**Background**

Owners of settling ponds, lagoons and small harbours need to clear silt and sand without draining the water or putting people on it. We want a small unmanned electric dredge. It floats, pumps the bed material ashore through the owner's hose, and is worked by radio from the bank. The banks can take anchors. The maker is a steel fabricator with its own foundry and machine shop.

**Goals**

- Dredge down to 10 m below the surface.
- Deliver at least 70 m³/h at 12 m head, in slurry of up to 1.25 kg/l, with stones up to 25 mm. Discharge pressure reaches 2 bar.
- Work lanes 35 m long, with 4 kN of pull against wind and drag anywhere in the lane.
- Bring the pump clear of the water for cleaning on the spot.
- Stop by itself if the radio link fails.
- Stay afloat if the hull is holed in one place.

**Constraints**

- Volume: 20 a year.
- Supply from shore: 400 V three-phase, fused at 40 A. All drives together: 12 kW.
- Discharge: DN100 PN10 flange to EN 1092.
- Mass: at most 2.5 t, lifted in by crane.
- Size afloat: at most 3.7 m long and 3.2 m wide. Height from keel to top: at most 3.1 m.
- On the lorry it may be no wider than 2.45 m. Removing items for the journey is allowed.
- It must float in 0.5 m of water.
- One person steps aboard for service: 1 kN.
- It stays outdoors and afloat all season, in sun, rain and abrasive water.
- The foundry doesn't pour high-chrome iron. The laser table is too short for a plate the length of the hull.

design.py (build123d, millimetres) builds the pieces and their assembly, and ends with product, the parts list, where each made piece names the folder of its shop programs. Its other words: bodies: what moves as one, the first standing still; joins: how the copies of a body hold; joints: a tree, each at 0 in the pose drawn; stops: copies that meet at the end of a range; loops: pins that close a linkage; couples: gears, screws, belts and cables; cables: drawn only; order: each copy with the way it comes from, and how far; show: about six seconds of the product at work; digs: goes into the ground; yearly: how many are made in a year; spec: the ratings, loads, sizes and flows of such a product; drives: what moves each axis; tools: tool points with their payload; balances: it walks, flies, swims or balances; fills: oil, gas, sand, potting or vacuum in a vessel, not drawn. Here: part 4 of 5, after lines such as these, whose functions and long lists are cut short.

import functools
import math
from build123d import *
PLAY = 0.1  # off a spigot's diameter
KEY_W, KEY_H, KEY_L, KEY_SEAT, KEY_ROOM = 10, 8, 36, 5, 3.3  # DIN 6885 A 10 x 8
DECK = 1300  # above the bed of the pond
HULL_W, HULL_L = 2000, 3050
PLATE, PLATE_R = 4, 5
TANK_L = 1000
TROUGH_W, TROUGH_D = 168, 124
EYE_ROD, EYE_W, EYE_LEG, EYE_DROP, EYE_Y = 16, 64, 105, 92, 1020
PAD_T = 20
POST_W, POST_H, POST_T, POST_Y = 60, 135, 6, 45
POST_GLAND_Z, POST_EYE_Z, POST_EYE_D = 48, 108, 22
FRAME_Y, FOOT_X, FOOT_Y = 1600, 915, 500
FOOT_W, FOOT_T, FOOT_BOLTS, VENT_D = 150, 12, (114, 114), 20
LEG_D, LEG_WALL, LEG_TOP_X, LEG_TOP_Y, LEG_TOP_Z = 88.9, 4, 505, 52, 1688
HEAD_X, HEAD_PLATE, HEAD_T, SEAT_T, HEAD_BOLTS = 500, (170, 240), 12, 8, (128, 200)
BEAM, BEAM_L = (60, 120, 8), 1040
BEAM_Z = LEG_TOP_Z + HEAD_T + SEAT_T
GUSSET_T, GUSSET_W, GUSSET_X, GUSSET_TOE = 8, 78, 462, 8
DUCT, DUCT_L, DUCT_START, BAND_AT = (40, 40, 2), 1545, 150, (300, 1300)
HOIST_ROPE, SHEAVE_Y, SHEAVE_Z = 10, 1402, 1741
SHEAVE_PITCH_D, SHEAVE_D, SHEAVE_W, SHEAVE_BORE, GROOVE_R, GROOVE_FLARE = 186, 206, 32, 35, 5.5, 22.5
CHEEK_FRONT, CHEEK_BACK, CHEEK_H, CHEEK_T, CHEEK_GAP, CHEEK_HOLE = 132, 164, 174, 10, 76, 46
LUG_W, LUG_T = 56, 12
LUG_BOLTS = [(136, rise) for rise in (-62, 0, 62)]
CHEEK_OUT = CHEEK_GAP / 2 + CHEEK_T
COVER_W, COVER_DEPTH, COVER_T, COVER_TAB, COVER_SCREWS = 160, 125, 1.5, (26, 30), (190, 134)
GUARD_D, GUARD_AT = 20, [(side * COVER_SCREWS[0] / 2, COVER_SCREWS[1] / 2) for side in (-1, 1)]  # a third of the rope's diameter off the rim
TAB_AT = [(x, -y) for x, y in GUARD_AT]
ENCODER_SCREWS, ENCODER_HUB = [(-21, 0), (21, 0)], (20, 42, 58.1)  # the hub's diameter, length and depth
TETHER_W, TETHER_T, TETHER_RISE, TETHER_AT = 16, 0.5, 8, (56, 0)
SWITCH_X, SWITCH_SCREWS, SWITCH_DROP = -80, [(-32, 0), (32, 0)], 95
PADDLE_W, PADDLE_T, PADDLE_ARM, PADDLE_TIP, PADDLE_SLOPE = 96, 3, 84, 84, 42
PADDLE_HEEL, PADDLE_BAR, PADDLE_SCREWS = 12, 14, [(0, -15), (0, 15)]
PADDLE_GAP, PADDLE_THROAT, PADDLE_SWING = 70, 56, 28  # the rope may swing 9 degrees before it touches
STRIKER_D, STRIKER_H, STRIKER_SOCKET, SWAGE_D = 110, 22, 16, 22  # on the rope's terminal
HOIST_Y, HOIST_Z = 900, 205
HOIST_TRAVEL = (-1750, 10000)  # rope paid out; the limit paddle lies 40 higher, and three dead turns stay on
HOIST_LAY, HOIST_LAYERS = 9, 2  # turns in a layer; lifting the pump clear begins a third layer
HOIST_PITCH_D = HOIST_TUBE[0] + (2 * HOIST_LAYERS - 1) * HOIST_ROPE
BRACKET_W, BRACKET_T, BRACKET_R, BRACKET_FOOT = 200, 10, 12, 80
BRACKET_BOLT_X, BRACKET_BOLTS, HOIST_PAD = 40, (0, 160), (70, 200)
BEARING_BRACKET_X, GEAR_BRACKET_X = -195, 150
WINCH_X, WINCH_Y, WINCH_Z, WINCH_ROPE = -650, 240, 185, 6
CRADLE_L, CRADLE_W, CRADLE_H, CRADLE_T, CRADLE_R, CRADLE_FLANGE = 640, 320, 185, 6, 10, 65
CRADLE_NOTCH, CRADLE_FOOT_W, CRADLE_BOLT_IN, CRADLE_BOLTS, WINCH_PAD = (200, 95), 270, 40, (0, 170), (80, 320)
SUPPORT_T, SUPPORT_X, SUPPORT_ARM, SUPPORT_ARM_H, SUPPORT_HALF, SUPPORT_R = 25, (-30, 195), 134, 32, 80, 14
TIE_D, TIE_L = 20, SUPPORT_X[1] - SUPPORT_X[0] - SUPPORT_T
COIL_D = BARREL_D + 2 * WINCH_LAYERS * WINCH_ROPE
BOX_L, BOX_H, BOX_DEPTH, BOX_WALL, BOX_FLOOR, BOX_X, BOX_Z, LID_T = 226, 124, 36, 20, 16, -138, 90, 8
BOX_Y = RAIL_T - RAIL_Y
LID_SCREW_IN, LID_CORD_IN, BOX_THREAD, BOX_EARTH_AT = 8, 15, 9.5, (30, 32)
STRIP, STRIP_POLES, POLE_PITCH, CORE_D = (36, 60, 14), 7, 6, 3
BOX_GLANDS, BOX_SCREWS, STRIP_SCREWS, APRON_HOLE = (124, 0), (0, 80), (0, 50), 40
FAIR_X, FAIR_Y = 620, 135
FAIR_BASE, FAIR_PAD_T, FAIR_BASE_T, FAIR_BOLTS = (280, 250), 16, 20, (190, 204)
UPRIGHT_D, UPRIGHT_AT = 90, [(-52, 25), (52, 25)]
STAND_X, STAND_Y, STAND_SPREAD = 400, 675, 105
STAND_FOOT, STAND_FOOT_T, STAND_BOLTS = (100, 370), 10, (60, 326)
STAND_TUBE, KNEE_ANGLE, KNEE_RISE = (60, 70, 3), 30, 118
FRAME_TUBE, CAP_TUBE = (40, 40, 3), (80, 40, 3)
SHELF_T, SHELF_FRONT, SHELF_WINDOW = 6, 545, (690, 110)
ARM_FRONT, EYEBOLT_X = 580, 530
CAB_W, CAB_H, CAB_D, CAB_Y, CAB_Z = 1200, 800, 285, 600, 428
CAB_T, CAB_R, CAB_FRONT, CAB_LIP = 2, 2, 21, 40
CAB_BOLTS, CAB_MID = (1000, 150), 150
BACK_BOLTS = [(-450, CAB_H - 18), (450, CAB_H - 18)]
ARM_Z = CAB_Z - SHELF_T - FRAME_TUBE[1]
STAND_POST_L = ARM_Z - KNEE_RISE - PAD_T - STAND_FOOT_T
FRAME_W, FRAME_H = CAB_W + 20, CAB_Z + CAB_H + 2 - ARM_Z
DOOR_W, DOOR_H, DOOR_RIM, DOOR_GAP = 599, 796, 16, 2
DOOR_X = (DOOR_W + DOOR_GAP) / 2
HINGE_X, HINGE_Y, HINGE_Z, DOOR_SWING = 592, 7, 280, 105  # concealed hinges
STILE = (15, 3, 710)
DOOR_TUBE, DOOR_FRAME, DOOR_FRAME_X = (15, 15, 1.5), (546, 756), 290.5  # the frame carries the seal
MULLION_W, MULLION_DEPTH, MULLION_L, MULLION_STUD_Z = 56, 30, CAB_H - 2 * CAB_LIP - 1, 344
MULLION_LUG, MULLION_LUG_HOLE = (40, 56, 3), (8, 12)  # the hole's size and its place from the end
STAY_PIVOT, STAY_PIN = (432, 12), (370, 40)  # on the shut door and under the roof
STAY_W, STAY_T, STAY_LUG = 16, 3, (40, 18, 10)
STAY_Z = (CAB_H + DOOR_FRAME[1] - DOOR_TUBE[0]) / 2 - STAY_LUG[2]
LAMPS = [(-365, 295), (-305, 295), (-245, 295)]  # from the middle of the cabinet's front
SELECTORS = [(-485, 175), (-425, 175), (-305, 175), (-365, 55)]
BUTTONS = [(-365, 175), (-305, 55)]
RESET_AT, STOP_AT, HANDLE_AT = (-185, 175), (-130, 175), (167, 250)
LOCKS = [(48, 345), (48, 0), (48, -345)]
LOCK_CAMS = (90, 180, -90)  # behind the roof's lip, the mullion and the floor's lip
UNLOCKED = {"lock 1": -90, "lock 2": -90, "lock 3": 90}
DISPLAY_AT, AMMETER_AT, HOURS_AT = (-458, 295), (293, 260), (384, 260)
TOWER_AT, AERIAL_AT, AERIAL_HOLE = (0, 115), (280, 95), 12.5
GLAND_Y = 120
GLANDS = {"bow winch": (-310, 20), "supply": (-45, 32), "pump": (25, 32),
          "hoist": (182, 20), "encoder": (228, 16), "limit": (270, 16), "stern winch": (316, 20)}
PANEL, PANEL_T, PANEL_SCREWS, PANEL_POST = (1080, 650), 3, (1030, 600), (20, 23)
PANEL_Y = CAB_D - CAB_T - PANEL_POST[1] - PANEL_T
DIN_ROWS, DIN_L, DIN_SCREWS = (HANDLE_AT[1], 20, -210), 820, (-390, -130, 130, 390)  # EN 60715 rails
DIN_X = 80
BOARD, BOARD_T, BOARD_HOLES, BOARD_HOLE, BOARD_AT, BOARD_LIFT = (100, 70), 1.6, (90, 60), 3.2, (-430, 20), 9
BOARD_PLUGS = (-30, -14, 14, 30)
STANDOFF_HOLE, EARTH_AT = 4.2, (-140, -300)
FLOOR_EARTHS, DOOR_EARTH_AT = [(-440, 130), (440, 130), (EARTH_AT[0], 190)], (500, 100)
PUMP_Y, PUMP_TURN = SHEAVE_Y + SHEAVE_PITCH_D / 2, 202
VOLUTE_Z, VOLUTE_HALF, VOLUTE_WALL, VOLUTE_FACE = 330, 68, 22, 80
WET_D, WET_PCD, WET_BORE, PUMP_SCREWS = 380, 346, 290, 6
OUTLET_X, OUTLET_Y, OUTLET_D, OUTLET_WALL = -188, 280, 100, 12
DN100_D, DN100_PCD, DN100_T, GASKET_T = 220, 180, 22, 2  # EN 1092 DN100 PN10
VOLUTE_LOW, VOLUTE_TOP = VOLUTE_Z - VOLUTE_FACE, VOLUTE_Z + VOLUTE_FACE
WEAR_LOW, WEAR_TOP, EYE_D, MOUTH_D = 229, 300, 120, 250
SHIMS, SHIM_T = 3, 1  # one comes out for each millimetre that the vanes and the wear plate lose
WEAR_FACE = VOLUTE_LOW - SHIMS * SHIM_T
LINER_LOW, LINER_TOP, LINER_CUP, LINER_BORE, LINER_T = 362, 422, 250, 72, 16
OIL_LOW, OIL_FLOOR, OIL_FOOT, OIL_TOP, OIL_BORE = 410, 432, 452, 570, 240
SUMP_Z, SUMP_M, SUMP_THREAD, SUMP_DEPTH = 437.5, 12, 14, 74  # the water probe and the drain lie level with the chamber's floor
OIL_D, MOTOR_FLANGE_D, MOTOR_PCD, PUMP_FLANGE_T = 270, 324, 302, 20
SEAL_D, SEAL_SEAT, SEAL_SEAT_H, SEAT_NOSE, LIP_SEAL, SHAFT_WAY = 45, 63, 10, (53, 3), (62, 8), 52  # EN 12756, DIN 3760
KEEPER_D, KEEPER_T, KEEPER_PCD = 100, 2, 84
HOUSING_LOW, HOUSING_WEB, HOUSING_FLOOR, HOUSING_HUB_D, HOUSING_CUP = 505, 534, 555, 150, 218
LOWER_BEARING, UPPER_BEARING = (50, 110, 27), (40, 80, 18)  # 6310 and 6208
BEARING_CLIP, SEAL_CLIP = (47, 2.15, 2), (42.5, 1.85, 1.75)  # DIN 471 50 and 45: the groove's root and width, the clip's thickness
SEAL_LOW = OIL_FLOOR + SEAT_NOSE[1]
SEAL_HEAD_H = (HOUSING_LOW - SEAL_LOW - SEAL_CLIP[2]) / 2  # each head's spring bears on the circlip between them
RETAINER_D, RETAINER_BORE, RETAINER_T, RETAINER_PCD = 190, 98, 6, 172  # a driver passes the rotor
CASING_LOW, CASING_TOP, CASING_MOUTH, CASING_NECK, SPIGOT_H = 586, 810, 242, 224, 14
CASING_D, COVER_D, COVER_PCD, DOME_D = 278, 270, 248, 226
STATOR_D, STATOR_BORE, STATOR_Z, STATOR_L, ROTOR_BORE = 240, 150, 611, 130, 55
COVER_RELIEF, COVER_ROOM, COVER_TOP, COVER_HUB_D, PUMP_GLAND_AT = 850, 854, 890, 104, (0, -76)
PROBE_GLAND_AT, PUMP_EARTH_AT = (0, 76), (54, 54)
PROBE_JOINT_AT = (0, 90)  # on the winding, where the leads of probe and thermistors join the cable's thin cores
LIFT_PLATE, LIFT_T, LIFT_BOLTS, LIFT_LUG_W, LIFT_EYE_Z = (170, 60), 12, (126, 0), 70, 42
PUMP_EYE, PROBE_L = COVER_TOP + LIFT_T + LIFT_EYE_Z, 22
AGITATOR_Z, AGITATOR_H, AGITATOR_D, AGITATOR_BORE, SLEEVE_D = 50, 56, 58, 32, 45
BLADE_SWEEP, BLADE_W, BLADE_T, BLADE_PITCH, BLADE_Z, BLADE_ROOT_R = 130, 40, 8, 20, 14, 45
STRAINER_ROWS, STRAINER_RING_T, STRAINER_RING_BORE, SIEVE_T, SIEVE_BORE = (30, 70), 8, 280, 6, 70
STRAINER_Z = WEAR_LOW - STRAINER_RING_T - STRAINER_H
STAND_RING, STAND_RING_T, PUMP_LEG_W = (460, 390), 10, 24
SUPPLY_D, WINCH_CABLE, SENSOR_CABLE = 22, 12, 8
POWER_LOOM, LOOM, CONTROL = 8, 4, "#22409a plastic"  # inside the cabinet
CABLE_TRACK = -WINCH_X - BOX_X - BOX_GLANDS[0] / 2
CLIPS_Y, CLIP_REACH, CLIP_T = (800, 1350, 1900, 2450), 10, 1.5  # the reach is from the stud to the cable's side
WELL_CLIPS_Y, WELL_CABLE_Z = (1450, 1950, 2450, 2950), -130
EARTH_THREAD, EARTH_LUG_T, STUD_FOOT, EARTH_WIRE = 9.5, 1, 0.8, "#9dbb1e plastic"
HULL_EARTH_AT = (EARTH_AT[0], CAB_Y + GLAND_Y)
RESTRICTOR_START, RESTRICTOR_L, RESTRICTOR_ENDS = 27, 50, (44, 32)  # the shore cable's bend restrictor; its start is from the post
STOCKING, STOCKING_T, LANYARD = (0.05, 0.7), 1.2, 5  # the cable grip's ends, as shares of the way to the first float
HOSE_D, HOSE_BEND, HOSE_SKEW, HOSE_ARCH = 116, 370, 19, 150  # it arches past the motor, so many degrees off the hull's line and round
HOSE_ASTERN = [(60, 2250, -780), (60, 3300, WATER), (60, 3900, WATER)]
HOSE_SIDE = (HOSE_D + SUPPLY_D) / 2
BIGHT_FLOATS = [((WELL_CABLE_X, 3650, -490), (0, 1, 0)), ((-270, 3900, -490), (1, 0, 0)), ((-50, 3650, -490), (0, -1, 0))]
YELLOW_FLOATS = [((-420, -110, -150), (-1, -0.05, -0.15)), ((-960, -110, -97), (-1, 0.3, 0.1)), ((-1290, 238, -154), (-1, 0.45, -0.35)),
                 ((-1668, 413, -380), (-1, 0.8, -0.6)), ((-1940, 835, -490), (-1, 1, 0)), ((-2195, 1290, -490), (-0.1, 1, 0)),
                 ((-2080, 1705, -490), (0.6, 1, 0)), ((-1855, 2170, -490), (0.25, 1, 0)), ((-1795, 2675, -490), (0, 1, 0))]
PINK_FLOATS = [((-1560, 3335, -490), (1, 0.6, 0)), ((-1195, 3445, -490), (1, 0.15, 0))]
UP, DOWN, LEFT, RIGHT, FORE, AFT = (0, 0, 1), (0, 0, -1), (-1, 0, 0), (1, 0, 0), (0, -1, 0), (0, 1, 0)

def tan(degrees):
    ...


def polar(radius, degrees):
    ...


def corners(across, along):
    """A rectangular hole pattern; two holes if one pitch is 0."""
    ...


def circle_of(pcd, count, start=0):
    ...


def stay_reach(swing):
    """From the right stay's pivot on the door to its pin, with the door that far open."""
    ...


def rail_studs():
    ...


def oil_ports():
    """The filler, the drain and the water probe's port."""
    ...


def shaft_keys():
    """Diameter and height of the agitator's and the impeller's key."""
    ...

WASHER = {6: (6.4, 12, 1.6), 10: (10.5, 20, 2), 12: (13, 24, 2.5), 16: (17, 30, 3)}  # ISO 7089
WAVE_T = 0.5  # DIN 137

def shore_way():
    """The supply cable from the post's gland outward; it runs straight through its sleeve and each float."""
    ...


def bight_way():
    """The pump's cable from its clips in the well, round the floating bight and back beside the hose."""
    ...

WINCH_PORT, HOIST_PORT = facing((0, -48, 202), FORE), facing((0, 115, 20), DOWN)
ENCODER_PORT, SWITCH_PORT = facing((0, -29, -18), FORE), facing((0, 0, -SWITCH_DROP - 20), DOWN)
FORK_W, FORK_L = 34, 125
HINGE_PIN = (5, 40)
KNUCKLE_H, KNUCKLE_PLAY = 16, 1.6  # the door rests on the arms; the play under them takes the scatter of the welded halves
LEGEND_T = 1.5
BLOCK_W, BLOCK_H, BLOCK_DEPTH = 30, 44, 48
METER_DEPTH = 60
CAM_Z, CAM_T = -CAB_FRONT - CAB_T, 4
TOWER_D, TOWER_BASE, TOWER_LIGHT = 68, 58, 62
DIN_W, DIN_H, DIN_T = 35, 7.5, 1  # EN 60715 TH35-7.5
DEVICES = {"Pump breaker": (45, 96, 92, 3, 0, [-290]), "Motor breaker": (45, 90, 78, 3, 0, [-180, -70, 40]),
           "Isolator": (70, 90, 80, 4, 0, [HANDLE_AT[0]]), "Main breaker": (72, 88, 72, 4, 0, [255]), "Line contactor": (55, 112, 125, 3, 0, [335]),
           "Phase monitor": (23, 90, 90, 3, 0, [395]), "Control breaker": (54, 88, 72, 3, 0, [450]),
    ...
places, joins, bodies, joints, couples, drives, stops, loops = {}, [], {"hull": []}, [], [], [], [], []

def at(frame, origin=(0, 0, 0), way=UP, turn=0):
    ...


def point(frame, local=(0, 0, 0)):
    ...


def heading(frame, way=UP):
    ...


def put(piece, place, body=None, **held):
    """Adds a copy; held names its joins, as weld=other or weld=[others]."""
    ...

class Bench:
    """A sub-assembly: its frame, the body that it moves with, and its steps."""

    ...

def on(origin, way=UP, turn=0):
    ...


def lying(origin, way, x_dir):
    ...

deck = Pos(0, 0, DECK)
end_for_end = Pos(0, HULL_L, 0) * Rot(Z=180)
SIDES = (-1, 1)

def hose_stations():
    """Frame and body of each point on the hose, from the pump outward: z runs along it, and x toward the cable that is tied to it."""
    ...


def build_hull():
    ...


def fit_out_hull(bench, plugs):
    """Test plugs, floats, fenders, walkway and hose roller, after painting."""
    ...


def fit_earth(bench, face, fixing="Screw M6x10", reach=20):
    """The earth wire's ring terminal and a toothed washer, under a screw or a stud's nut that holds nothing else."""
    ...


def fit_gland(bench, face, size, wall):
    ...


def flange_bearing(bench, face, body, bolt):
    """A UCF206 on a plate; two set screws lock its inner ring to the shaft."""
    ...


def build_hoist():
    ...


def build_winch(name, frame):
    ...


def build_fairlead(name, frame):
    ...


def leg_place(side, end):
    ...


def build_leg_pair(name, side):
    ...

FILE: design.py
def build_top_beam():
    bench = Bench("top beam with sheave", deck)
    beam = bench.fit("Top beam", on((0, FRAME_Y, BEAM_Z + BEAM[1] / 2), RIGHT))
    for side in SIDES:
        seat = bench.fit("Beam seat", Pos(side * HEAD_X, FRAME_Y, BEAM_Z - SEAT_T), DOWN, 70, weld=beam)
        for end in SIDES:
            bench.fit("Gusset", on((side * GUSSET_X, FRAME_Y + end * BEAM[0] / 2, BEAM_Z), (end, 0, 0)), UP, 130, weld=[beam, seat])
        bench.fit("Beam end", on((side * BEAM_L / 2, FRAME_Y, BEAM_Z), (side, 0, 0)), UP, 130, weld=[beam, seat])
        bench.fit("Head lug", sheave * Pos(Z=side * (CHEEK_GAP - LUG_T) / 2), FORE, 100, weld=beam)
    wheel = Bench("sheave on its shaft", deck * sheave, "sheave")
    shaft = wheel.fit("Sheave shaft")
    wheel.fit("Sheave", Location(), DOWN, 120, press=shaft)
    for side in SIDES:
        bench.fit("Cheek", sheave * Pos(Z=side * (CHEEK_GAP + CHEEK_T) / 2), (side, 0, 0), 120)
        outside = sheave * on((0, 0, side * CHEEK_OUT), (0, 0, side))
        bench.several("Washer M12", outside, LUG_BOLTS, 10)
        bench.screw("Bolt M12x25", outside * Pos(Z=WASHER[12][2]), LUG_BOLTS)
        if side < 0:
            bench.take(wheel, RIGHT, 140)
            bench.several("Rope guard", sheave * Pos(Z=-CHEEK_GAP / 2), GUARD_AT, 200)
            bench.screw("Bolt M8x25", outside, [(x, -y) for x, y in GUARD_AT])
        flange_bearing(bench, outside, "sheave", "Bolt M10x25")
    roof = outside * Pos(Z=COVER_DEPTH - COVER_T)
    back = roof * Pos(Z=-TETHER_RISE)
    hood = Bench("encoder in its cover", deck)
    _, hub = hood.unit([("Encoder", back, None), ("Encoder hub", back * Pos(Z=-ENCODER_HUB[2]), "sheave")])
    joins.append([hub, shaft, "clamp"])
    hood.several("Gland M16", back * ENCODER_PORT.location, [(0, 0)], 20)
    hood.fit("Encoder tether", back, RIGHT, 10)
    hood.screw("Screw M4x8", back * Pos(Z=TETHER_T), ENCODER_SCREWS)
    hood.fit("Encoder cover", outside, RIGHT, COVER_DEPTH)
    hood.screw("Screw M5x12", roof * Pos(Z=COVER_T), [TETHER_AT])
    hood.several("Nut M5", roof * on((*TETHER_AT, -TETHER_T), DOWN), [(0, 0)], COVER_DEPTH)
    bench.take(hood, RIGHT, 110)
    for bolt, spots in (("Bolt M8x25", GUARD_AT), ("Bolt M8x12", TAB_AT)):
        bench.screw(bolt, outside * Pos(Z=COVER_T), spots)
    bench.hinge("sheave", sheave)  # the hoist rope turns it
    pivot = on((0, FRAME_Y, BEAM_Z - SWITCH_DROP), RIGHT, PADDLE_SLOPE)
    trip = Bench("upper limit switch", deck)
    switch, lever = trip.unit([("Limit switch", Pos(SWITCH_X, FRAME_Y, BEAM_Z), None), ("Switch shaft", pivot, "limit paddle")])
    trip.several("Gland M16", Pos(SWITCH_X, FRAME_Y, BEAM_Z) * SWITCH_PORT.location, [(0, 0)], 20)
    blade = pivot * lying((0, PADDLE_BAR / 2, 0), AFT, LEFT)
    trip.fit("Limit paddle", blade, heading(blade), 120, "limit paddle")
    trip.screw("Screw M5x12", blade * Pos(Z=PADDLE_T), PADDLE_SCREWS, "limit paddle")
    bench.take(trip, DOWN, 80)
    bench.screw("Screw M5x12", on((SWITCH_X, FRAME_Y, BEAM_Z - 6), DOWN), SWITCH_SCREWS)
    bench.hinge("limit paddle", pivot, range=[-PADDLE_SWING, 0], holds_by=[switch, lever])
    return bench

def build_pump():
    bench, spin = Bench("dredge pump", pump, "pump"), "pump shaft"
    wet, dry = circle_of(WET_PCD, PUMP_SCREWS), circle_of(MOTOR_PCD, PUMP_SCREWS, 30)
    housing = bench.fit("Bearing housing")
    spindle = Bench("shaft with rotor and lower bearing", pump, "pump")
    shaft, seat = spindle.fit("Pump shaft", body=spin), Pos(Z=HOUSING_FLOOR - LOWER_BEARING[2])
    rotor = spindle.fit("Cage rotor", Pos(Z=STATOR_Z), UP, 250, spin, press=shaft)
    spindle.fit("Bearing cover", Pos(Z=HOUSING_FLOOR), DOWN, HOUSING_FLOOR)
    inner, _ = spindle.unit([("Lower bearing inner", seat, spin), ("Lower bearing outer", seat, None)], DOWN, HOUSING_FLOOR)
    joins.append([inner, shaft, "press"])
    spindle.fit("Circlip", seat * Pos(Z=-BEARING_CLIP[2]), DOWN, HOUSING_FLOOR, spin, snap=shaft)
    bench.take(spindle, UP, CASING_LOW)
    bench.screw("Screw M6x16", Pos(Z=HOUSING_FLOOR + RETAINER_T), circle_of(RETAINER_PCD, 3))
    inner, _ = bench.unit([("Upper bearing inner", Pos(Z=CASING_TOP), spin), ("Upper bearing outer", Pos(Z=CASING_TOP), None)], UP, 30)
    joins.append([inner, shaft, "press"])
    bench.fit("Chamber O-ring", Pos(Z=OIL_TOP - SPIGOT_H / 2), DOWN, OIL_TOP)
    bench.fit("Casing O-ring", Pos(Z=CASING_LOW + SPIGOT_H / 2), UP, 250)
    cup = bench.fit("Seat cup", Pos(Z=HOUSING_LOW), DOWN, HOUSING_LOW, press=housing)
    bench.fit("Upper seal seat", Pos(Z=HOUSING_LOW), DOWN, HOUSING_LOW, press=cup)
    bench.fit("Upper seal head", on((0, 0, HOUSING_LOW), DOWN), DOWN, HOUSING_LOW, spin, press=shaft)
    bench.fit("Seal circlip", Pos(Z=SEAL_LOW + SEAL_HEAD_H), DOWN, HOUSING_LOW, spin, snap=shaft)
    bench.fit("Lower seal head", Pos(Z=SEAL_LOW), DOWN, HOUSING_LOW, spin, press=shaft)
    oil = Bench("oil chamber with seals", pump, "pump")
    chamber = oil.fit("Oil chamber")
    cup = oil.fit("Seat cup", Pos(Z=OIL_FLOOR - SEAL_SEAT_H), UP, 160, press=chamber)
    oil.fit("Lower seal seat", Pos(Z=OIL_FLOOR - SEAL_SEAT_H), UP, 160, press=cup)
    oil.fit("Seat keeper", Pos(Z=OIL_FLOOR), UP, 160)
    oil.several("Screw M5x12", Pos(Z=OIL_FLOOR + KEEPER_T), circle_of(KEEPER_PCD, 3), 160)
    oil.fit("Liner O-ring", Pos(Z=(OIL_LOW + LINER_TOP) / 2), DOWN, 20)
    oil.fit("Lip seal", Pos(Z=OIL_LOW), DOWN, 20, press=chamber)
    for piece, port in zip(("Oil plug", "Drain plug", "Water probe"), oil_ports()):
        oil.several(piece, port.location, [(0, 0)], 100)
    bench.take(oil, DOWN, OIL_TOP)
    motor = Bench("casing with stator", pump, "pump")
    stator = motor.fit("Stator", Pos(Z=STATOR_Z), DOWN, 210, press=motor.fit("Motor casing"))
    bench.take(motor, UP, 270)
    bench.screw("Screw M10x55", Pos(Z=CASING_LOW + PUMP_FLANGE_T), dry)
    lid = Bench("motor cover with O-ring", pump, "pump")
    lid.fit("Motor cover")
    lid.fit("Cover O-ring", Pos(Z=CASING_TOP - SPIGOT_H / 2), DOWN, 20)
    lid.fit("Gland M32", Pos(*PUMP_GLAND_AT, COVER_TOP), UP, 20)
    lid.fit("Gland M16", Pos(*PROBE_GLAND_AT, COVER_TOP), UP, 20)
    fit_earth(lid, on((*PUMP_EARTH_AT, COVER_ROOM), DOWN), reach=70)
    bench.take(lid, UP, 50)
    bench.screw("Screw M10x40", Pos(Z=CASING_TOP + PUMP_FLANGE_T), circle_of(COVER_PCD, PUMP_SCREWS))
    keys = [Pos(d / 2 - KEY_SEAT, 0, z) for d, z in shaft_keys()]
    bench.fit("Back liner", Location(), DOWN, LINER_TOP)
    bench.fit("Volute O-ring", Pos(Z=VOLUTE_TOP - SPIGOT_H / 2), DOWN, VOLUTE_TOP)
    bench.fit("Key", keys[1], RIGHT, WET_D / 2, spin)
    bench.fit("Impeller", Location(), DOWN, VOLUTE_TOP, spin)
    bench.fit("Volute", Pos(Z=VOLUTE_Z), DOWN, VOLUTE_TOP)
    bench.screw("Screw M12x60", Pos(Z=OIL_FOOT), wet)
    mouth = Bench("wear plate with O-ring", pump, "pump")
    mouth.fit("Wear plate")
    for k in range(SHIMS):
        mouth.fit("Wear shim", Pos(Z=WEAR_FACE + k * SHIM_T), UP, 60)
    mouth.fit("Volute O-ring", Pos(Z=VOLUTE_LOW + SPIGOT_H / 2), UP, 60)
    bench.take(mouth, DOWN, WEAR_TOP)
    basket = Bench("strainer and stand", pump, "pump")
    ring = basket.fit("Strainer ring", Pos(Z=WEAR_LOW))
    shell = basket.fit("Strainer shell", Pos(Z=STRAINER_Z), DOWN, 20, weld=ring)
    basket.fit("Strainer base", Pos(Z=STRAINER_Z), DOWN, 20, weld=shell)
    legs = [basket.fit("Pump leg", Rot(Z=turn) * on((0, 0, 0), FORE), DOWN, 120, weld=ring) for turn in (30, 150, 270)]
    basket.fit("Stand ring", Location(), DOWN, 20, weld=legs)
    bench.take(basket, DOWN, WEAR_LOW)
    bench.screw("Screw M12x45", on((0, 0, WEAR_LOW - STRAINER_RING_T), DOWN), wet)
    bench.fit("Shaft sleeve", Pos(Z=AGITATOR_Z + AGITATOR_H), DOWN, VOLUTE_Z, spin)
    bench.fit("Key", keys[0], RIGHT, STAND_RING[0] / 2, spin)
    stirrer = Bench("agitator", pump * Pos(Z=AGITATOR_Z), spin)
    hub = stirrer.fit("Agitator hub")
    for turn in (60, 180, 300):
        stirrer.fit("Agitator blade", Rot(Z=turn) * Pos(Z=BLADE_Z) * Rot(X=-BLADE_PITCH), (*polar(1, turn), 0), 40, weld=hub)
    bench.take(stirrer, DOWN, 120)
    bench.fit("End washer", Pos(Z=AGITATOR_Z), DOWN, 60, spin)
    bench.screw("Bolt M12x30", on((0, 0, AGITATOR_Z - SIEVE_T), DOWN), body=spin)
    bench.fit("Flange gasket", outlet, AFT, 20)
    bench.fit("Hose bend", outlet * Pos(Z=GASKET_T), AFT, 20)
    for side in SIDES:
        bench.screw("Bolt M16x45", outlet * Pos(Z=GASKET_T + DN100_T), [spot for spot in circle_of(DN100_PCD, 8, 22.5) if side * spot[0] > 0],
                    then=[(heading(outlet, (side, 0, 0)), DN100_D)])
    bail = Bench("lifting bracket", pump * Pos(Z=COVER_TOP), "pump")
    bail.fit("Lifting lug", on((0, 0, LIFT_T), FORE), UP, 20, weld=bail.fit("Lifting plate"))
    bench.take(bail, UP, 40)
    bench.screw("Bolt M12x30", Pos(Z=COVER_TOP + LIFT_T), corners(*LIFT_BOLTS))
    fork = bench.fit("Rope fork", Pos(Z=PUMP_EYE), UP, 60)
    bench.fit("Limit striker", Pos(Z=PUMP_EYE + FORK_L - STRIKER_SOCKET), UP, 30, press=fork)
    bench.screw("Bolt M16x60", on((0, FORK_W / 2, PUMP_EYE), AFT))
    bench.fit("Lock nut M16", on((0, -FORK_W / 2, PUMP_EYE), FORE), FORE, 35)
    joints.append({"name": "hoist", "type": "cord", "on": "hull", "moves": "pump", "at": point(deck, (0, PUMP_Y, SHEAVE_Z)), "axis": DOWN, "range": HOIST_TRAVEL})
    bench.hinge(spin, on((0, 0, HOUSING_FLOOR), DOWN), "pump")
    drives.append({"joint": spin, "by": [stator, rotor], "rated": 59, "peak": 140, "speed": 8700})
    return bench


def build_stand():
    bench, back, half = Bench("cabinet stand", deck), CAB_Y + CAB_D, FRAME_TUBE[0] / 2
    x, low, high = FRAME_W / 2 - half, ARM_Z + half, ARM_Z + FRAME_H - half
    bottom = bench.fit("Bottom rail", lying((-x, back + half, low), RIGHT, UP))
    uprights = [bench.fit("Frame upright", lying((side * x, back + half, low), UP, (-side, 0, 0)), AFT, 50, weld=bottom) for side in SIDES]
    top = bench.fit("Top rail", lying((-x, back + half, high), RIGHT, DOWN), UP, 50, weld=uprights)
    bench.several("Eye bush", Pos(0, back + half, high - half), corners(2 * EYEBOLT_X, 0), 50, weld=top)
    bench.several("Rail sleeve", on((0, back, CAB_Z), AFT), BACK_BOLTS, 50, weld=top)
    arms = []
    for side in SIDES:
        arms.append(bench.fit("Shelf arm", on((side * x, back, low), FORE), DOWN, ARM_Z + 50, weld=bottom))
        arms.append(bench.fit("Stand cap", on((side * STAND_X, back, low), FORE), DOWN, ARM_Z + 50, weld=bottom))
        posts = []
        for end in SIDES:
            foot = on((side * STAND_X, STAND_Y + end * STAND_SPREAD, PAD_T + STAND_FOOT_T), turn=-90 * end)
            knee = bench.fit("Stand knee", foot * Pos(Z=STAND_POST_L) * Rot(Y=KNEE_ANGLE), (side, 0, 0), 260, weld=arms[-1])
            posts.append(bench.fit("Stand post", foot, (side, 0, 0), 260, weld=knee))
        bench.fit("Stand foot", Pos(side * STAND_X, STAND_Y, PAD_T), DOWN, 30, weld=posts)
    bench.fit("Shelf", Pos(0, CAB_Y, CAB_Z), FORE, CAB_D + 50, weld=arms)
    bench.several("Eye bolt", Pos(0, back + half, high + half), corners(2 * EYEBOLT_X, 0), 60)
    return bench


def build_panel():
    bench = Bench("mounting plate with switchgear", front * Pos(Z=-PANEL_Y))
    plate, board = bench.fit("Mounting plate"), Pos(*BOARD_AT)
    for spot in corners(*BOARD_HOLES):
        bench.fit("Standoff", board * Pos(*spot, -PANEL_T), DOWN, 20, press=plate)
    bench.fit("Guard board", board * Pos(Z=BOARD_LIFT), UP, 20)
    bench.screw("Screw M3x6", board * Pos(Z=BOARD_LIFT + BOARD_T), corners(*BOARD_HOLES))
    for piece, spots in (("Rail stud", rail_studs()), ("Earth stud", [EARTH_AT])):
        bench.step([put(piece, bench.frame * Pos(*spot, -PANEL_T), press=plate) for spot in spots], DOWN, 20)
    bench.several("DIN rail", Pos(DIN_X), [(0, y) for y in DIN_ROWS], 20)
    bench.several("Nut M5", Pos(Z=DIN_T), rail_studs(), 20)
    fit_earth(bench, Pos(*EARTH_AT), "Nut M6")
    for name, (*_, row, along) in DEVICES.items():
        bench.several(name, Location(), [(x, DIN_ROWS[row]) for x in along], 160, snap=f"DIN rail-{row + 1}")
    return bench


def hinge_axes(side):
    return [lying((side * HINGE_X, HINGE_Y, CAB_H / 2 + rise), (0, 0, side), (side, 0, 0)) for rise in (-HINGE_Z, HINGE_Z)]


def door_leaf(bench, piece, side):
    """A door with its hinge leaves, frame, stay lug and earth stud; its seal is foamed on once these are welded."""
    door, (width, height), inside = bench.fit(piece, Pos(side * DOOR_X)), DOOR_FRAME, front.inverse() * cabinet
    middle, tubes = Pos(side * DOOR_FRAME_X, 0, -CAB_T - DOOR_TUBE[1] / 2), []
    for axis in hinge_axes(side):
        bench.fit("Hinge leaf", inside * Pos(Z=PLAY - KNUCKLE_PLAY / 2) * axis, DOWN, 30, weld=door)
    for turn in (0, 90, 180, 270):
        tube, along, across = ("Door upright", height, width) if turn % 180 else ("Door rail", width, height)
        tubes.append(bench.fit(tube, middle * Rot(Z=turn) * lying((-along / 2, across / 2, 0), RIGHT, FORE), DOWN, 30, weld=[door, *tubes[-1:]]))
    bench.fit("Stay lug", inside * Pos(side * STAY_PIVOT[0], STAY_PIVOT[1], STAY_Z), DOWN, 30, weld=[door, tubes[0]])
    if side < 0:
        bench.fit("Door stile", inside * Pos(0, DOOR_RIM + STILE[1] / 2, CAB_H / 2), DOWN, 30, weld=door)
    stud = inside * on((side * DOOR_EARTH_AT[0], CAB_T, DOOR_EARTH_AT[1]), AFT)
    bench.fit("Collar stud", stud, DOWN, 30, weld=door)
    bench.fit("Door seal", inside * on((side * DOOR_FRAME_X, CAB_T + DOOR_TUBE[1], CAB_H / 2), AFT), in_place="poured", glue=tubes)
    fit_earth(bench, stud * Pos(Z=STUD_FOOT), "Nut M6")
    return door


def stay_pin(pin, bolt):
    """What goes under the stay at either pin; a nylon washer lies above it too."""
    under = WASHER[6][2] + STAY_T
    return [(piece, pin * Pos(Z=under + z)) for piece, z in (("Nylon washer", 0), ("Wave washer", WASHER[6][2]), (bolt, WASHER[6][2] + WAVE_T))]


def hang_door(bench, name, side, leaf):
    """The stay under the roof, the door, the pins of its hinges, and the stay's bolt."""
    door, reach = f"{name} door", stay_reach(0)
    on_door, on_roof = [on((side * x, y, STAY_Z), DOWN) for x, y in (STAY_PIVOT, STAY_PIN)]
    pivot = lying(point(on_door, (0, 0, WASHER[6][2])), DOWN, (side * reach.X, reach.Y, 0))
    for piece, place in [("Nylon washer", on_roof), ("Door stay", pivot), *stay_pin(on_roof, "Bolt M6x20")]:
        last = put(piece, cabinet * place, f"{name} stay" if place is pivot else None)
        bench.step([last], DOWN, 22, [(FORE, 200)])
    bench.several("Lock nut M6", on_roof * on((0, 0, -STAY_T), DOWN), [(0, 0)], 12, then=[((side, 0, 0), 100), (DOWN, 60), (FORE, 100)])
    bench.take(leaf(), FORE, 80)
    for axis in hinge_axes(side):
        pin = put("Hinge pin", cabinet * axis * Pos(Z=-HINGE_PIN[1] / 2))
        joins.append([pin, pin.replace("pin", "arm"), "press"])
        bench.step([pin], UP, HINGE_PIN[1] + 2, [(AFT, (DOOR_RIM + CAB_FRONT) / 2 - HINGE_Y), ((side, 0, 0), 30)])
    way_out = [(DOWN, 20), (AFT, 100), ((-side, 0, 0), 700), (FORE, 200)]
    bench.step([put("Nylon washer", cabinet * on_door, door)], (side, 0, 0), 20, way_out)
    pin = Bench(f"{name} stay's bolt with washers", cabinet, door)
    for piece, place in stay_pin(on_door, "Bolt M6x16")[::-1]:
        pin.fit(piece, place, pin.steps and UP, 20)
    bench.take(pin, *way_out[0], way_out[1:])
    bench.hinge(f"{name} stay", pivot, door)
    loops.append({"type": "slot", "between": [f"{name} stay", "hull"], "at": point(cabinet * on_roof, (0, 0, WASHER[6][2])), "axis": UP,
                  "along": heading(cabinet * pivot, RIGHT)})
    stops.append({"joint": door, "at": DOOR_SWING, "between": [*bodies[f"{name} stay"], last]})


def build_left_door():
    bench, inside = Bench("left door with controls", front, "left door"), Pos(Z=-CAB_T)
    door = door_leaf(bench, "Left door", -1)
    controls = [*zip(("White lamp", "Amber lamp", "Red lamp"), LAMPS), *[("Selector", spot) for spot in SELECTORS], ("Reset button", RESET_AT)]
    bench.several("Legend holder", Location(), [spot for _, spot in controls], 10)
    bench.several("Stop collar", Location(), [STOP_AT], 10)
    for piece, spot in [*controls, ("Stop button", STOP_AT), *[("Push button", spot) for spot in BUTTONS]]:
        bench.fit(piece, Pos(*spot, 0 if spot in BUTTONS else LEGEND_T), UP, 70)
        bench.fit("Contact block", inside * Pos(*spot), DOWN, 60)
    bench.fit("Depth display", Pos(*DISPLAY_AT), UP, 120, snap=door)
    return bench


def build_right_door():
    bench, inside = Bench("right door with locks", front, "right door"), on((0, 0, -CAB_T), DOWN)
    door = door_leaf(bench, "Right door", 1)
    bench.fit("Ammeter", Pos(*AMMETER_AT), UP, 70, snap=door)
    bench.fit("Hour meter", Pos(*HOURS_AT), UP, 70, snap=door)
    bench.fit("Isolator handle", Pos(*HANDLE_AT), UP, 30)
    bench.fit("Panel nut", Pos(*HANDLE_AT) * inside, DOWN, 70)
    for k, (spot, turn) in enumerate(zip(LOCKS, LOCK_CAMS), 1):
        place, lock = on((*spot, 0), turn=turn), f"lock {k}"
        pair = bench.unit([("Lock barrel", place, None), ("Lock spindle", place, lock)], UP, 70)
        bench.fit("Panel nut", place * inside, DOWN, 70)
        bench.fit("Lock cam", place * Pos(Z=CAM_Z), DOWN, 50, lock)
        behind = place * on((0, 0, CAM_Z - CAM_T), DOWN)
        bench.fit("Washer M6", behind, DOWN, 50, lock)
        bench.screw("Screw M6x12", behind * Pos(Z=WASHER[6][2]), body=lock)
        bench.hinge(lock, place, "right door", range=sorted((0, UNLOCKED[lock])), holds_by=pair)
    return bench


def build_cabinet():
    bench, roof = Bench("control cabinet", cabinet), Pos(Z=CAB_H)
    body = bench.fit("Cabinet body")
    bench.several("Panel post", on((0, CAB_D - CAB_T, CAB_H / 2), FORE), corners(*PANEL_SCREWS), CAB_D, weld=body)
    blind = CAB_T + PANEL_POST[1]  # the posts for screws from outside have their blind ends inward, so no hole leads into the cabinet
    bench.several("Panel post", on((0, CAB_D - blind, 0), AFT), BACK_BOLTS, -CAB_D, weld=body)
    floor = bench.fit("Cabinet floor", Location(), DOWN, 60, weld=body)
    bench.several("Panel post", on((0, CAB_MID, blind), DOWN), corners(*CAB_BOLTS), -CAB_H, weld=floor)
    top = bench.fit("Cabinet roof", roof, UP, 60, weld=body)
    lugs = [on((0, CAB_FRONT + CAB_T, CAB_H / 2), AFT, turn) * Pos(0, MULLION_STUD_Z) for turn in (0, 180)]
    for lug, lip, way in zip(lugs, (top, floor), (DOWN, UP)):
        bench.step([put("Mullion lug", cabinet * lug, weld=lip)], way, 60, [(FORE, 60)])
    bench.step([put("Stay bracket", cabinet * Pos(side * STAY_PIN[0], STAY_PIN[1], STAY_Z), weld=top) for side in SIDES], DOWN, 60, [(FORE, 100)])
    for side, door in zip(SIDES, ("left door", "right door")):
        for axis in hinge_axes(side):
            bench.fit("Hinge arm", axis, FORE, 30, weld=body)
        bench.hinge(door, axis, range=[0, DOOR_SWING], after={**UNLOCKED, "right door": 90} if side < 0 else UNLOCKED)
    for stud in (*[Pos(*spot, CAB_T) for spot in FLOOR_EARTHS], on((EARTH_AT[0], GLAND_Y, 0), DOWN)):
        bench.several("Collar stud", stud, [(0, 0)], 60, weld=floor)
        fit_earth(bench, stud * Pos(Z=STUD_FOOT), "Nut M6")
    for x, size in GLANDS.values():
        fit_gland(bench, on((x, GLAND_Y, 0), DOWN), size, CAB_T)
    tower = roof * Pos(*TOWER_AT)
    bench.unit([("Tower base", tower, None), *[(piece, tower * Pos(Z=TOWER_BASE + k * TOWER_LIGHT), None)
                                               for k, piece in enumerate(("Green light", "Amber light", "Tower sounder"))]], UP, 20)
    bench.fit("Aerial", roof * Pos(*AERIAL_AT), UP, 280)
    for piece, spot in (("Panel nut", TOWER_AT), ("Nut M12", AERIAL_AT)):
        bench.several(piece, on((*spot, CAB_H - CAB_T), DOWN), [(0, 0)], 2 * CAB_LIP, then=[(FORE, CAB_D)])
    bench.take(build_panel(), FORE, CAB_D)
    bench.screw("Screw M8x12", on((0, PANEL_Y, CAB_H / 2), FORE), corners(*PANEL_SCREWS))
    post = Bench("mullion with its studs", cabinet)
    mullion = post.fit("Mullion", Pos(0, CAB_FRONT, CAB_H / 2))
    for lug in lugs:
        post.fit("Weld stud", lug, AFT, 40, weld=mullion)
    bench.take(post, FORE, 60)
    for lug in lugs:
        for piece, z in (("Washer M6", 0), ("Lock nut M6", WASHER[6][2])):
            bench.several(piece, lug * Pos(Z=MULLION_LUG[2] + z), [(0, 0)], 14, then=[(RIGHT, MULLION_W), (FORE, 100)])
    hang_door(bench, "left", -1, build_left_door)
    hang_door(bench, "right", 1, build_right_door)
    return bench


def build_dredge():
    bench = Bench("dredge", deck)
    hull, plugs = build_hull()
    bench.take(hull)
    fit_out_hull(bench, plugs)
    bench.take(build_hoist(), UP, 100)
    for x in (BEARING_BRACKET_X - BRACKET_BOLT_X, GEAR_BRACKET_X + BRACKET_BOLT_X):
        bench.screw("Bolt M12x25", Pos(x, HOIST_Y, PAD_T + BRACKET_T), corners(*BRACKET_BOLTS))
    for end, half in (("bow", Location()), ("stern", end_for_end)):
        winch, fairlead = half * Pos(WINCH_X, WINCH_Y), half * Pos(FAIR_X, FAIR_Y)
        bench.take(build_winch(f"{end} winch", deck * winch), UP, 340)
        bench.screw("Bolt M12x20", winch * Pos(Z=PAD_T + CRADLE_T), corners(CRADLE_L - 2 * CRADLE_BOLT_IN, CRADLE_BOLTS[1]))
        bench.take(build_fairlead(f"{end} fairlead", deck * fairlead), UP, 340)
        bench.screw("Bolt M12x35", fairlead * Pos(Z=FAIR_PAD_T + FAIR_BASE_T), corners(*FAIR_BOLTS))
    bench.take(build_pump(), UP, DECK + 400)
    for name, side in (("left leg pair", -1), ("right leg pair", 1)):
        bench.take(build_leg_pair(name, side), UP, LEG_TOP_Z)
        for end in SIDES:
            foot = Pos(side * FOOT_X, FRAME_Y + end * FOOT_Y, PAD_T + FOOT_T)
            under_leg, *free = sorted(corners(*FOOT_BOLTS), key=lambda spot: side * spot[0] + end * spot[1])
            bench.screw("Bolt M12x30", foot, [under_leg], then=[((1, -side * end, 0), 150)])
            bench.screw("Bolt M12x30", foot, free)
    bench.take(build_top_beam(), UP, 200)
    for side in SIDES:
        bench.screw("Bolt M12x20", Pos(side * HEAD_X, FRAME_Y, BEAM_Z), corners(*HEAD_BOLTS))
    riser = Bench("cable duct with grommets", deck * duct)
    conduit = riser.fit("Cable duct")
    for mouth in (on((0, 0, 0), DOWN), Pos(Z=DUCT_L)):
        riser.several("Duct grommet", mouth, [(0, 0)], 20, press=conduit)
    bench.take(riser, heading(duct, LEFT), 600)
    for along in BAND_AT:
        bench.fit("Duct band", leg_place(1, -1) * Pos(Z=along), in_place="wound", tie=[conduit, "Leg-3"])
    stand = build_stand()
    stand.take(build_cabinet(), UP, CAB_H + 50)
    stand.screw("Bolt M8x20", on((0, CAB_Y + CAB_MID, CAB_Z - SHELF_T), DOWN), corners(*CAB_BOLTS))
    stand.screw("Screw M8x55", on((0, CAB_Y + CAB_D + FRAME_TUBE[0], CAB_Z), AFT), BACK_BOLTS)
    bench.take(stand, FORE, 80, then=[(UP, BEAM_Z + 200)])
    for side in SIDES:
        foot, bolts = Pos(side * STAND_X, STAND_Y, PAD_T + STAND_FOOT_T), corners(*STAND_BOLTS)
        bench.screw("Bolt M12x25", foot, bolts[::2])
        bench.screw("Bolt M12x25", foot, bolts[1::2], then=[((side, 0, 0), HULL_W / 2)])
    shore = Bench("floating cable with floats", deck)
    lead = shore.fit("Floating cable", clamp="Gland M32-1")
    shore.fit("Bend restrictor", cable_posts[0] * Pos(0, POST_GLAND_Z, RESTRICTOR_START), in_place="threaded", press=lead)
    shore.fit("Cable grip", in_place="threaded", clamp=lead)
    for piece, row in (("Yellow cable float", YELLOW_FLOATS), ("Pink cable float", PINK_FLOATS)):
        for spot, way in row:
            shore.fit(piece, on(spot, way), in_place="threaded", press=lead)
    bench.take(shore, FORE, 60, then=[(LEFT, 1500)])
    lead = bench.fit("Pump cable", in_place="threaded", clamp=[f"Wide cable clip-{k + 1}" for k in range(len(WELL_CLIPS_Y))])
    for spot, way in BIGHT_FLOATS:
        bench.fit("Yellow cable float", on(spot, way), in_place="threaded", press=lead)
    for spot in HOSE_ASTERN[:-1]:  # the bands go on at every metre down to the pump
        bench.fit("Hose band", lying(spot, AFT, LEFT), in_place="wound", tie=lead)
    return bench.steps


cable_posts = on((0, POST_Y, PLATE - TROUGH_D), FORE), on((GLANDS["pump"][0], TANK_L - POST_Y, PLATE - TROUGH_D), AFT)
sheave = on((0, SHEAVE_Y, SHEAVE_Z), RIGHT)
duct = leg_place(1, -1) * Pos(-(LEG_D + DUCT[0]) / 2, 0, DUCT_START)
pump = on((0, PUMP_Y, 0), turn=PUMP_TURN)
outlet = on((OUTLET_X, OUTLET_Y, VOLUTE_Z), AFT)
cabinet = deck * Pos(0, CAB_Y, CAB_Z)
front = at(cabinet, (0, 0, CAB_H / 2), FORE)


# ---------------------------------------------------------------- ropes, hose and cables


def via(frame, spot, way, body="hull"):
    return [[body, point(frame, spot), heading(frame, way)]]


def run(frame, spots, d, body="hull"):
    """A way along straight lines, with each corner bent to 3.5 diameters."""
    line = [Vector(*p) for p in spots]
    ways = [(b - a).normalized() for a, b in zip(line, line[1:])]
    through = via(frame, line[0], ways[0], body)
    for corner, before, after in zip(line[1:], ways, ways[1:]):
        reach = 3.5 * d * tan(before.get_angle(after) / 2)
        if reach > 0.1:
            through += via(frame, corner - before * reach, before, body) + via(frame, corner + after * reach, after, body)
    return through + via(frame, line[-1], ways[-1], body)


def cable(d, *stretches, finish="black rubber"):
    return {"d": d, "finish": finish, "through": [spot for stretch in stretches for spot in stretch]}


def ropes():
    radius, lean = SHEAVE_PITCH_D / 2, 11
    y, z = polar(HOIST_PITCH_D / 2, -lean)
    start = Vector((1 - HOIST_LAY) * HOIST_ROPE / 2, HOIST_Y + y, HOIST_Z + z)
    over = [via(deck * sheave, (*polar(radius, angle), 0), (*polar(1, angle - 90), 0)) for angle in (180 - lean, 135, 90, 45, 0)]
    lines = [cable(HOIST_ROPE, via(deck, start, Vector(point(sheave, polar(radius, 180 - lean))) - start), *over,
                   via(pump, (0, 0, PUMP_EYE + FORK_L), DOWN, "pump"), finish="steel")]
    height, (roller_x, roller_y) = WINCH_Z - (COIL_D + WINCH_ROPE) / 2, UPRIGHT_AT[1]
    gate = FAIR_X + roller_x - (UPRIGHT_D + WINCH_ROPE) / 2 - 1
    for half in (Location(), end_for_end):
        way = [(-WINCH_X - TIE_L / 2, HULL_L - WINCH_Y, height), (gate, FAIR_Y + roller_y - 10, height), (980, -590, 100)]
        lines.append(cable(WINCH_ROPE, run(deck * half, way, 2 * WINCH_ROPE), finish="#e4e4de paint"))
    eye = (-(HULL_W + EYE_ROD) / 2, HULL_L / 2 - EYE_Y, 18)
    lines.append(cable(14, via(deck, eye, LEFT), via(deck, (-1130, 400, -60), (-1, -0.7, -0.5)), via(deck, (-1340, 270, -95), (-1, -0.6, -0.7)),
                       via(deck, (-1850, -130, -470), (-1, -0.8, -0.5)), finish="#a09482 paint"))
    lines.append(cable(14, via(deck, eye, (-1, 0.3, 0)), via(deck, (-1160, 600, -110), (-1, 0.5, -1)), via(deck, (-1290, 600, -222), (-1, -1, -1)),
                       via(deck, (-1290, 440, -222), (0.3, -1, 0.3)), finish="#a09482 paint"))
    lines.append(cable(HOSE_D, *[via(station, (0, 0, 0), UP, body) for station, body in hose_stations()]))
    eye_z, grip = PLATE - TROUGH_D + POST_EYE_Z, shore_way()[1] @ STOCKING[0] + Vector(UP) * (SUPPLY_D / 2 + STOCKING_T)
    loop = [via(deck * on((0, POST_Y + POST_T / 2, eye_z + 20), RIGHT), polar(20, angle), (*polar(1, angle - 90), 0)) for angle in (225, 135, 45, -45, -90)]
    lines.append(cable(LANYARD, *loop, via(deck, grip, (0, -1, -1)), finish="steel"))
    return lines


def terminal(name, edge, shift=0, copy=0, lift=35):
    """Where a wire meets a rail device's top (1) or bottom (-1), seen from the cabinet's front."""
    _, height, _, _, row, along = DEVICES[name]
    return along[copy] + shift, DIN_ROWS[row] + edge * height / 2, lift - PANEL_Y


def from_cabinet(name):
    """From the terminal rows down through a gland in the floor."""
    x, y = GLANDS[name][0], terminal("Terminal row", -1)[1]
    return via(front, (x, y, 45 - PANEL_Y), FORE) + via(cabinet, (x, GLAND_Y, 14), DOWN)


def under(name, z):
    return GLANDS[name][0], CAB_Y + GLAND_Y, z


def box_cores(floor):
    """From each gland of a terminal box: the phases and the brake's cores to the strip, the earth core to its screw."""
    lines, level, (earth_x, earth_y) = [], 3.5 * CORE_D + 0.5, BOX_EARTH_AT
    for side in SIDES:
        gland, edge = side * BOX_GLANDS[0] / 2, side * STRIP[0] / 2
        for pole in range(STRIP_POLES):
            y = (pole - (STRIP_POLES - 1) / 2) * POLE_PITCH
            lines.append(cable(CORE_D, run(floor, [(gland, y / 4, 0), (gland, y / 4, level), (edge + side * 10, y, level), (edge, y, level)], CORE_D)))
        way = [(gland, 4, 0), (gland, 4, level), (gland, earth_y, level), (earth_x + side * 7, earth_y, 2)]
        lines.append(cable(CORE_D, run(floor, way, CORE_D), finish=EARTH_WIRE))
    return lines


def field_cables():
    below, gland_z = CAB_Z - 28, PLATE - TROUGH_D + POST_GLAND_Z
    aboard = [under("supply", below), under("supply", gland_z), (0, 200, gland_z), (0, POST_Y + 16, gland_z)]
    lines = [cable(SUPPLY_D, from_cabinet("supply"), run(deck, aboard, SUPPLY_D))]
    d, flat = WINCH_CABLE, STUD_FOOT + CLIP_T + WINCH_CABLE / 2
    inlet, outlet_x, rear = BOX_X + BOX_GLANDS[0] / 2, BOX_X - BOX_GLANDS[0] / 2, BOX_Y - BOX_FLOOR
    track, motor_x, port_z = CABLE_TRACK, SUPPORT_X[0] - WINCH_PORT.origin.Z, WINCH_Z + WINCH_PORT.origin.Y
    approach = {"bow": [under("bow winch", below), under("bow winch", flat), (GLANDS["bow winch"][0], 450, flat), (100 - track, 450, flat)],
                "stern": [under("stern winch", below), under("stern winch", 110), (GLANDS["stern winch"][0] + 30, STAND_Y, 50), (500, STAND_Y, 50),
                          (600, STAND_Y, flat), (track, STAND_Y, flat), (track, HULL_L - 500, flat)]}
    for end, half in (("bow", Location()), ("stern", end_for_end)):
        winch = deck * half * Pos(WINCH_X, WINCH_Y)
        lines.append(cable(d, from_cabinet(f"{end} winch"), run(deck, approach[end], d),
                           run(winch, [(inlet, 120, flat), (inlet, 40, flat), (inlet, -80, BOX_Z), (inlet, rear, BOX_Z)], d)))
        lines.append(cable(d, run(winch, [(outlet_x, rear, BOX_Z), (outlet_x, BOX_Y + 28, BOX_Z)], d), via(winch, (motor_x + 15, -40, port_z - 72), (-0.4, 1, 0)),
                           run(winch, [(motor_x, 0, port_z - 28), (motor_x, 0, port_z + 16)], d)))
        lines += box_cores(winch * on((BOX_X, rear, BOX_Z), FORE))
    x, top = GLANDS["hoist"][0], HOIST_Z + HOIST_PORT.origin.Y
    lines.append(cable(d, from_cabinet("hoist"), run(deck, [under("hoist", below), under("hoist", top), (x, HOIST_Y, top), (GEAR_BRACKET_X + 158, HOIST_Y, top)], d)))
    d, x, low = SENSOR_CABLE, CHEEK_OUT + COVER_DEPTH - COVER_T - TETHER_RISE + ENCODER_PORT.origin.Z, 1550
    ends = {"encoder": [(x + 45, SHEAVE_Y, low + 10), (x, SHEAVE_Y, low + 10), (x, SHEAVE_Y, SHEAVE_Z + ENCODER_PORT.origin.Y + 16)],
            "limit": [(x + 45, SHEAVE_Y + 10, low), (x - 30, SHEAVE_Y + 10, low), (x - 30, FRAME_Y, low - 15), (SWITCH_X, FRAME_Y, low - 15),
                      (SWITCH_X, FRAME_Y, BEAM_Z + SWITCH_PORT.origin.Z + 14.5)]}
    for (name, end), shift in zip(ends.items(), (-5, 5)):
        foot, y, z = point(duct, (shift, 0, -130)), STAND_Y + 25 + 2 * shift, 43 - shift
        climb = [under(name, below), under(name, 90), (335, y, z), (520, y, z), (foot[0] - shift, 850, foot[2]), foot, point(duct, (shift, 0, DUCT_L + 10))]
        lines.append(cable(d, from_cabinet(name), run(deck, climb, d), via(deck, (480, 1450 + shift, 1672 - shift), (-1, -0.2, 0)),
                           via(deck, (330, 1430 + shift, 1635 - shift), (-1, 0, -0.6)), run(deck, end, d)))
    x, y = HULL_EARTH_AT
    bond = [(x + 7, y, CAB_Z - 3), (x + 30, y, CAB_Z - 3), (x + 30, y, 3), (x + 7, y, 3)]
    lines.append(cable(LOOM, run(deck, bond, LOOM), finish=EARTH_WIRE))
    return lines

def pump_cables():
    """Along the well to the floating bight, and back along the hose, which takes it down with the pump and brings it up again."""
    x, low, winding, over = GLANDS["pump"][0], PLATE - TROUGH_D + POST_GLAND_Z, STATOR_Z + STATOR_L + 36, COVER_TOP + 30
    trough = [under("pump", CAB_Z - 28), under("pump", low), (x, TANK_L - 15, low)]
    bight, (arch, _), bend = bight_way(), hose_stations()[2], 4 * SUPPLY_D
    aboard = cable(SUPPLY_D, from_cabinet("pump"), run(deck, trough, SUPPLY_D), via(deck, (-80, 1080, -40), (-1, 0.1, 0.35)),
                   via(deck, (-270, 1080, 0), LEFT), via(deck, bight[0] @ 0, AFT))
    sunk = cable(SUPPLY_D, via(deck, bight[-1] @ 1, FORE), via(arch, (HOSE_SIDE, 0, 0), DOWN, "pump"),
                 via(pump, (0, PUMP_GLAND_AT[1] - bend, over + bend), AFT, "pump"), run(pump, [(*PUMP_GLAND_AT, over), (*PUMP_GLAND_AT, winding)], SUPPLY_D, "pump"))
    start, bend = WET_D / 2 + PROBE_L, 5 * SENSOR_CABLE
    climb = [(0, start, SUMP_Z), (0, start + bend, SUMP_Z), (0, MOTOR_FLANGE_D / 2 + SENSOR_CABLE, CASING_LOW), (0, COVER_D / 2 + SENSOR_CABLE, over + bend),
             (*PROBE_GLAND_AT, over + bend), (*PROBE_GLAND_AT, CASING_TOP), (*PROBE_JOINT_AT, winding)]
    return [aboard, sunk, cable(SENSOR_CABLE, run(pump, climb, SENSOR_CABLE, "pump"))]


def lane(end):
    """The height of the wiring channel that a terminal faces."""
    (_, y, _), edge = end
    return min(DIN_ROWS, key=lambda row: abs(row - y)) + edge * (DIN_ROWS[0] - DIN_ROWS[1]) / 2


def link(d, start, end, shift=0, riser=None, finish="black rubber"):
    """A loom between two terminals, along the channels and a riser between the devices."""
    (a, out), (b, back) = start, end
    if riser is None and abs(a[0] - b[0]) < 7 * d:
        return cable(d, via(front, a, (0, out, 0)), via(front, b, (0, -back, 0)), finish=finish)
    first, last = lane(start) + shift, lane(end) + shift
    between = [] if riser is None else [(riser, first, a[2]), (riser, last, b[2])]
    return cable(d, run(front, [a, (a[0], first, a[2]), *between, (b[0], last, b[2]), b], d), finish=finish)


def to_door(start, shift, spot, depth):
    """A loom that hangs in a slack loop by the hinge, and ends on the back of a door device."""
    (x, y, z), side, level = start[0], math.copysign(1, spot[0]), lane(start) + shift
    door, edge = "left door" if side < 0 else "right door", side * (HINGE_X - 50)
    return cable(LOOM, run(front, [(x, y, z), (x, level, z), (edge, level, z), (edge, level, -130), (edge, level - 40, -130)], LOOM),
                 via(front, (edge, min(level, 0) - 90, -105), UP),
                 run(front, [(edge, spot[1] - 120, -85), (edge, spot[1] + 12, -85), (spot[0], spot[1] + 12, -85), (spot[0], spot[1] + 12, -depth)], LOOM, door), finish=CONTROL)


def cabinet_wires():
    def top(name, shift=0, copy=0, lift=25):
        return terminal(name, 1, shift, copy, lift), 1

    def foot(name, shift=0, copy=0, lift=25):
        return terminal(name, -1, shift, copy, lift), -1

    def field(name, lift=25, shift=0):
        return (GLANDS[name][0] + shift, *terminal("Terminal row", 1, lift=lift)[1:]), 1

    plugs = [((BOARD_AT[0] + x, BOARD_AT[1] - BOARD[1] / 2, BOARD_LIFT + 5 - PANEL_Y), -1) for x in BOARD_PLUGS]
    breakers = [("Motor breaker", 2), ("Motor breaker", 1), ("Motor breaker", 0), ("Pump breaker", 0)]
    power = [(field("supply"), top("Isolator"), -20, 100), (foot("Isolator"), foot("Main breaker"), 30), (top("Main breaker", 12), top("Line contactor"), -25),
             (top("Main breaker", -12), top("Control breaker"), -10), (foot("Control breaker", -8), foot("Phase monitor", -10), 30),
             (foot("Control breaker", 8), top("Power supply", 8)), (foot("Control breaker", lift=45), top("Heater", lift=45), 0, 385),
             (foot("Line contactor", lift=45), top("Motor breaker", 12, 2, 45), 0, 118),
             *[(top(a, -12, i), top(b, 12, j), -30) for (a, i), (b, j) in zip(breakers, breakers[1:])],
             (foot("Pump breaker"), top("Soft starter")), (foot("Soft starter", lift=40), top("Current transformer", 12, lift=40), 10),
             (top("Current transformer", -12, lift=40), field("pump", 40), -35),
             *[(foot("Motor breaker", copy=k), top("Inverter", copy=k)) for k in range(3)],
             *[(foot("Inverter", copy=k, lift=14), field(name, 14), 12 * k - 12) for k, name in enumerate(("bow winch", "hoist", "stern winch"))],
             *[(foot("Inverter", 20, k, 90), foot("Inverter", -20, k + 1, 90), 15) for k in (0, 1)], (foot("Inverter", 20, 2, 90), top("Braking resistor", lift=90))]
    high = 52
    control = [(foot("Power supply", -20, lift=high), foot("Safety relay", 12, lift=high), 25), (foot("Power supply", -8, lift=high), foot("PLC", 60, lift=high), 18),
               (foot("Power supply", 8, lift=high), plugs[0], 11), (foot("PLC", -60, lift=high), plugs[3], 30),
               (foot("PLC", -40, lift=high), top("Radio receiver", -20, lift=high), 0), (foot("Safety relay", -12, lift=high), top("Radio receiver", 20, lift=high), -7),
               (top("Safety relay", 12, lift=high), foot("Line contactor", 12, lift=high)), (foot("Phase monitor", 6, lift=60), top("PLC", 60, lift=58), 14),
               (foot("PLC", 13, lift=30), field("encoder", 30)), (foot("PLC", 48, lift=30), field("limit", 30)),
               (field("pump", high), plugs[1], -40), (field("pump", high, 24), plugs[2], -33),
               (foot("Safety relay", -12, lift=70), field("limit", high, 12), -14),
               (top("PLC", -10, lift=58), top("Soft starter", 18, lift=58), -12),
               *[(top("PLC", -25 - 15 * k, lift=58), top("Inverter", 30, k, 58), -18 - 6 * k) for k in range(3)],
               (top("Safety relay", lift=85), top("Inverter", 20, 2, 85), -20), *[(top("Inverter", -20, k, 85), top("Inverter", 20, k - 1, 85), -20) for k in (1, 2)],
               *[(foot("Inverter", 30, k, 66), field(name, high, 12), 5) for k, name in ((0, "bow winch"), (2, "stern winch"))]]
    lines = [link(POWER_LOOM, *row) for row in power] + [link(LOOM, *row, finish=CONTROL) for row in control]
    lug, (x, y, z) = (EARTH_AT[0] + 7, EARTH_AT[1], 3 - PANEL_Y), terminal("Terminal row", -1, -74, 1, 14)
    lines.append(cable(LOOM, run(front, [lug, (x, lug[1], z), (x, y, z)], LOOM), finish=EARTH_WIRE))
    (u, v), (x, y, z), floor = FLOOR_EARTHS[2], terminal("Terminal row", -1, -74, 1, 30), CAB_T + 3
    lines.append(cable(LOOM, run(cabinet, [(u + 7, v, floor), (x, v, floor), (x, -z, floor), (x, -z, CAB_H / 2 + y)], LOOM), finish=EARTH_WIRE))
    for side, door, (u, v) in zip(SIDES, ("left door", "right door"), FLOOR_EARTHS):
        x, z = side * DOOR_EARTH_AT[0], DOOR_EARTH_AT[1]
        lines.append(cable(LOOM, run(cabinet, [(u + side * 7, v, floor), (x + side * 45, v, floor), (x + side * 45, v, z + 90), (x + side * 45, v - 50, z + 90)], LOOM),
                           run(cabinet, [(x + side * 35, 40, z), (x + side * 35, floor, z), (x + side * 7, floor, z)], LOOM, door), finish=EARTH_WIRE))
    back, blocks = CAB_T + BLOCK_DEPTH, sorted([*SELECTORS[:3], BUTTONS[0], RESET_AT])
    lines += [to_door(top("PLC", 5, lift=58), 0, blocks[0], back), to_door(top("PLC", 15, lift=58), 6, DISPLAY_AT, METER_DEPTH),
              to_door(top("Safety relay", -12, lift=70), 12, STOP_AT, back), to_door(top("PLC", 45, lift=58), 24, HOURS_AT, METER_DEPTH),
              to_door(top("Current transformer", lift=high), -25, AMMETER_AT, METER_DEPTH)]
    for chain in (blocks + LAMPS[::-1], [BUTTONS[0], SELECTORS[3], BUTTONS[1]]):
        for a, b in zip(chain, chain[1:]):
            lines.append(cable(LOOM, run(front, [(*a, -back), (*a, -back - 20), (*b, -back - 20), (*b, -back)], LOOM, "left door"), finish=CONTROL))
    for start, riser, (x, depth) in ((top("PLC", 30, lift=58), 85, TOWER_AT), (top("Radio receiver", 35, lift=high), -15, AERIAL_AT)):
        (u, v, z), level, under_roof = start[0], lane(start) + 36, CAB_H / 2 - 32
        way = [(u, v, z), (u, level, z), (riser, level, z), (riser, level, -depth), (riser, under_roof, -depth), (x, under_roof, -depth), (x, CAB_H / 2 - 15, -depth)]
        lines.append(cable(LOOM, run(front, way, LOOM)))
    return lines

# ---------------------------------------------------------------- bill of materials

S235, S355 = "mild steel S235", "structural steel S355"
BLUE, BLACK, GREY, ZINC, INOX = "#3aa5e6 paint", "#17171b paint", "#5d666e paint", "zinc steel", "stainless steel"
WINCH_MOTOR = "brake motor 400 V 0.75 kW, 4-pole, IP66, smooth body, with two-wire multi-turn encoder"
WINCH_REDUCER = "planetary reducer 90:1, 400 N m, hollow hexagon output"
HOIST_DRIVE = "planetary gearbox 120:1 with brake motor 400 V 1.5 kW, IP66"
PUMP_MOTOR = f"frameless induction motor {STATOR_D}/{STATOR_BORE} x {STATOR_L}, 4-pole, 400 V 9 kW, class F, with thermistors"
ENCODER = "multi-turn encoder 58 mm, 24 V 1 W, IP67, hollow shaft 12 mm with clamp ring"
LIMIT_SWITCH = "rotary limit switch 24 V, IP67, spring return, two staggered positive-opening contacts"
TOWER = "signal tower 70 mm, 24 V 5 W, green, amber and sounder"


def made(names, material, finish):
    return {name: {"folder": name.lower().replace(" ", "_"), "material": material, "finish": finish} for name in names}


def standard(names):
    return {name: {"bought": {"Bolt": "ISO4017", "Screw": "ISO4762", "Nut": "ISO4032"}[name.split()[0]] + " " + name.split()[1], "finish": INOX} for name in names}


def bought(text, finish, grams, **more):
    return {"bought": text, "finish": finish, "grams": grams, **more}


def thread(male, d, pitch, start, end, spots=((0, 0),)):
    return [{"male": male, "d": d, "pitch": pitch, "from": [*spot, start], "to": [*spot, end]} for spot in spots]
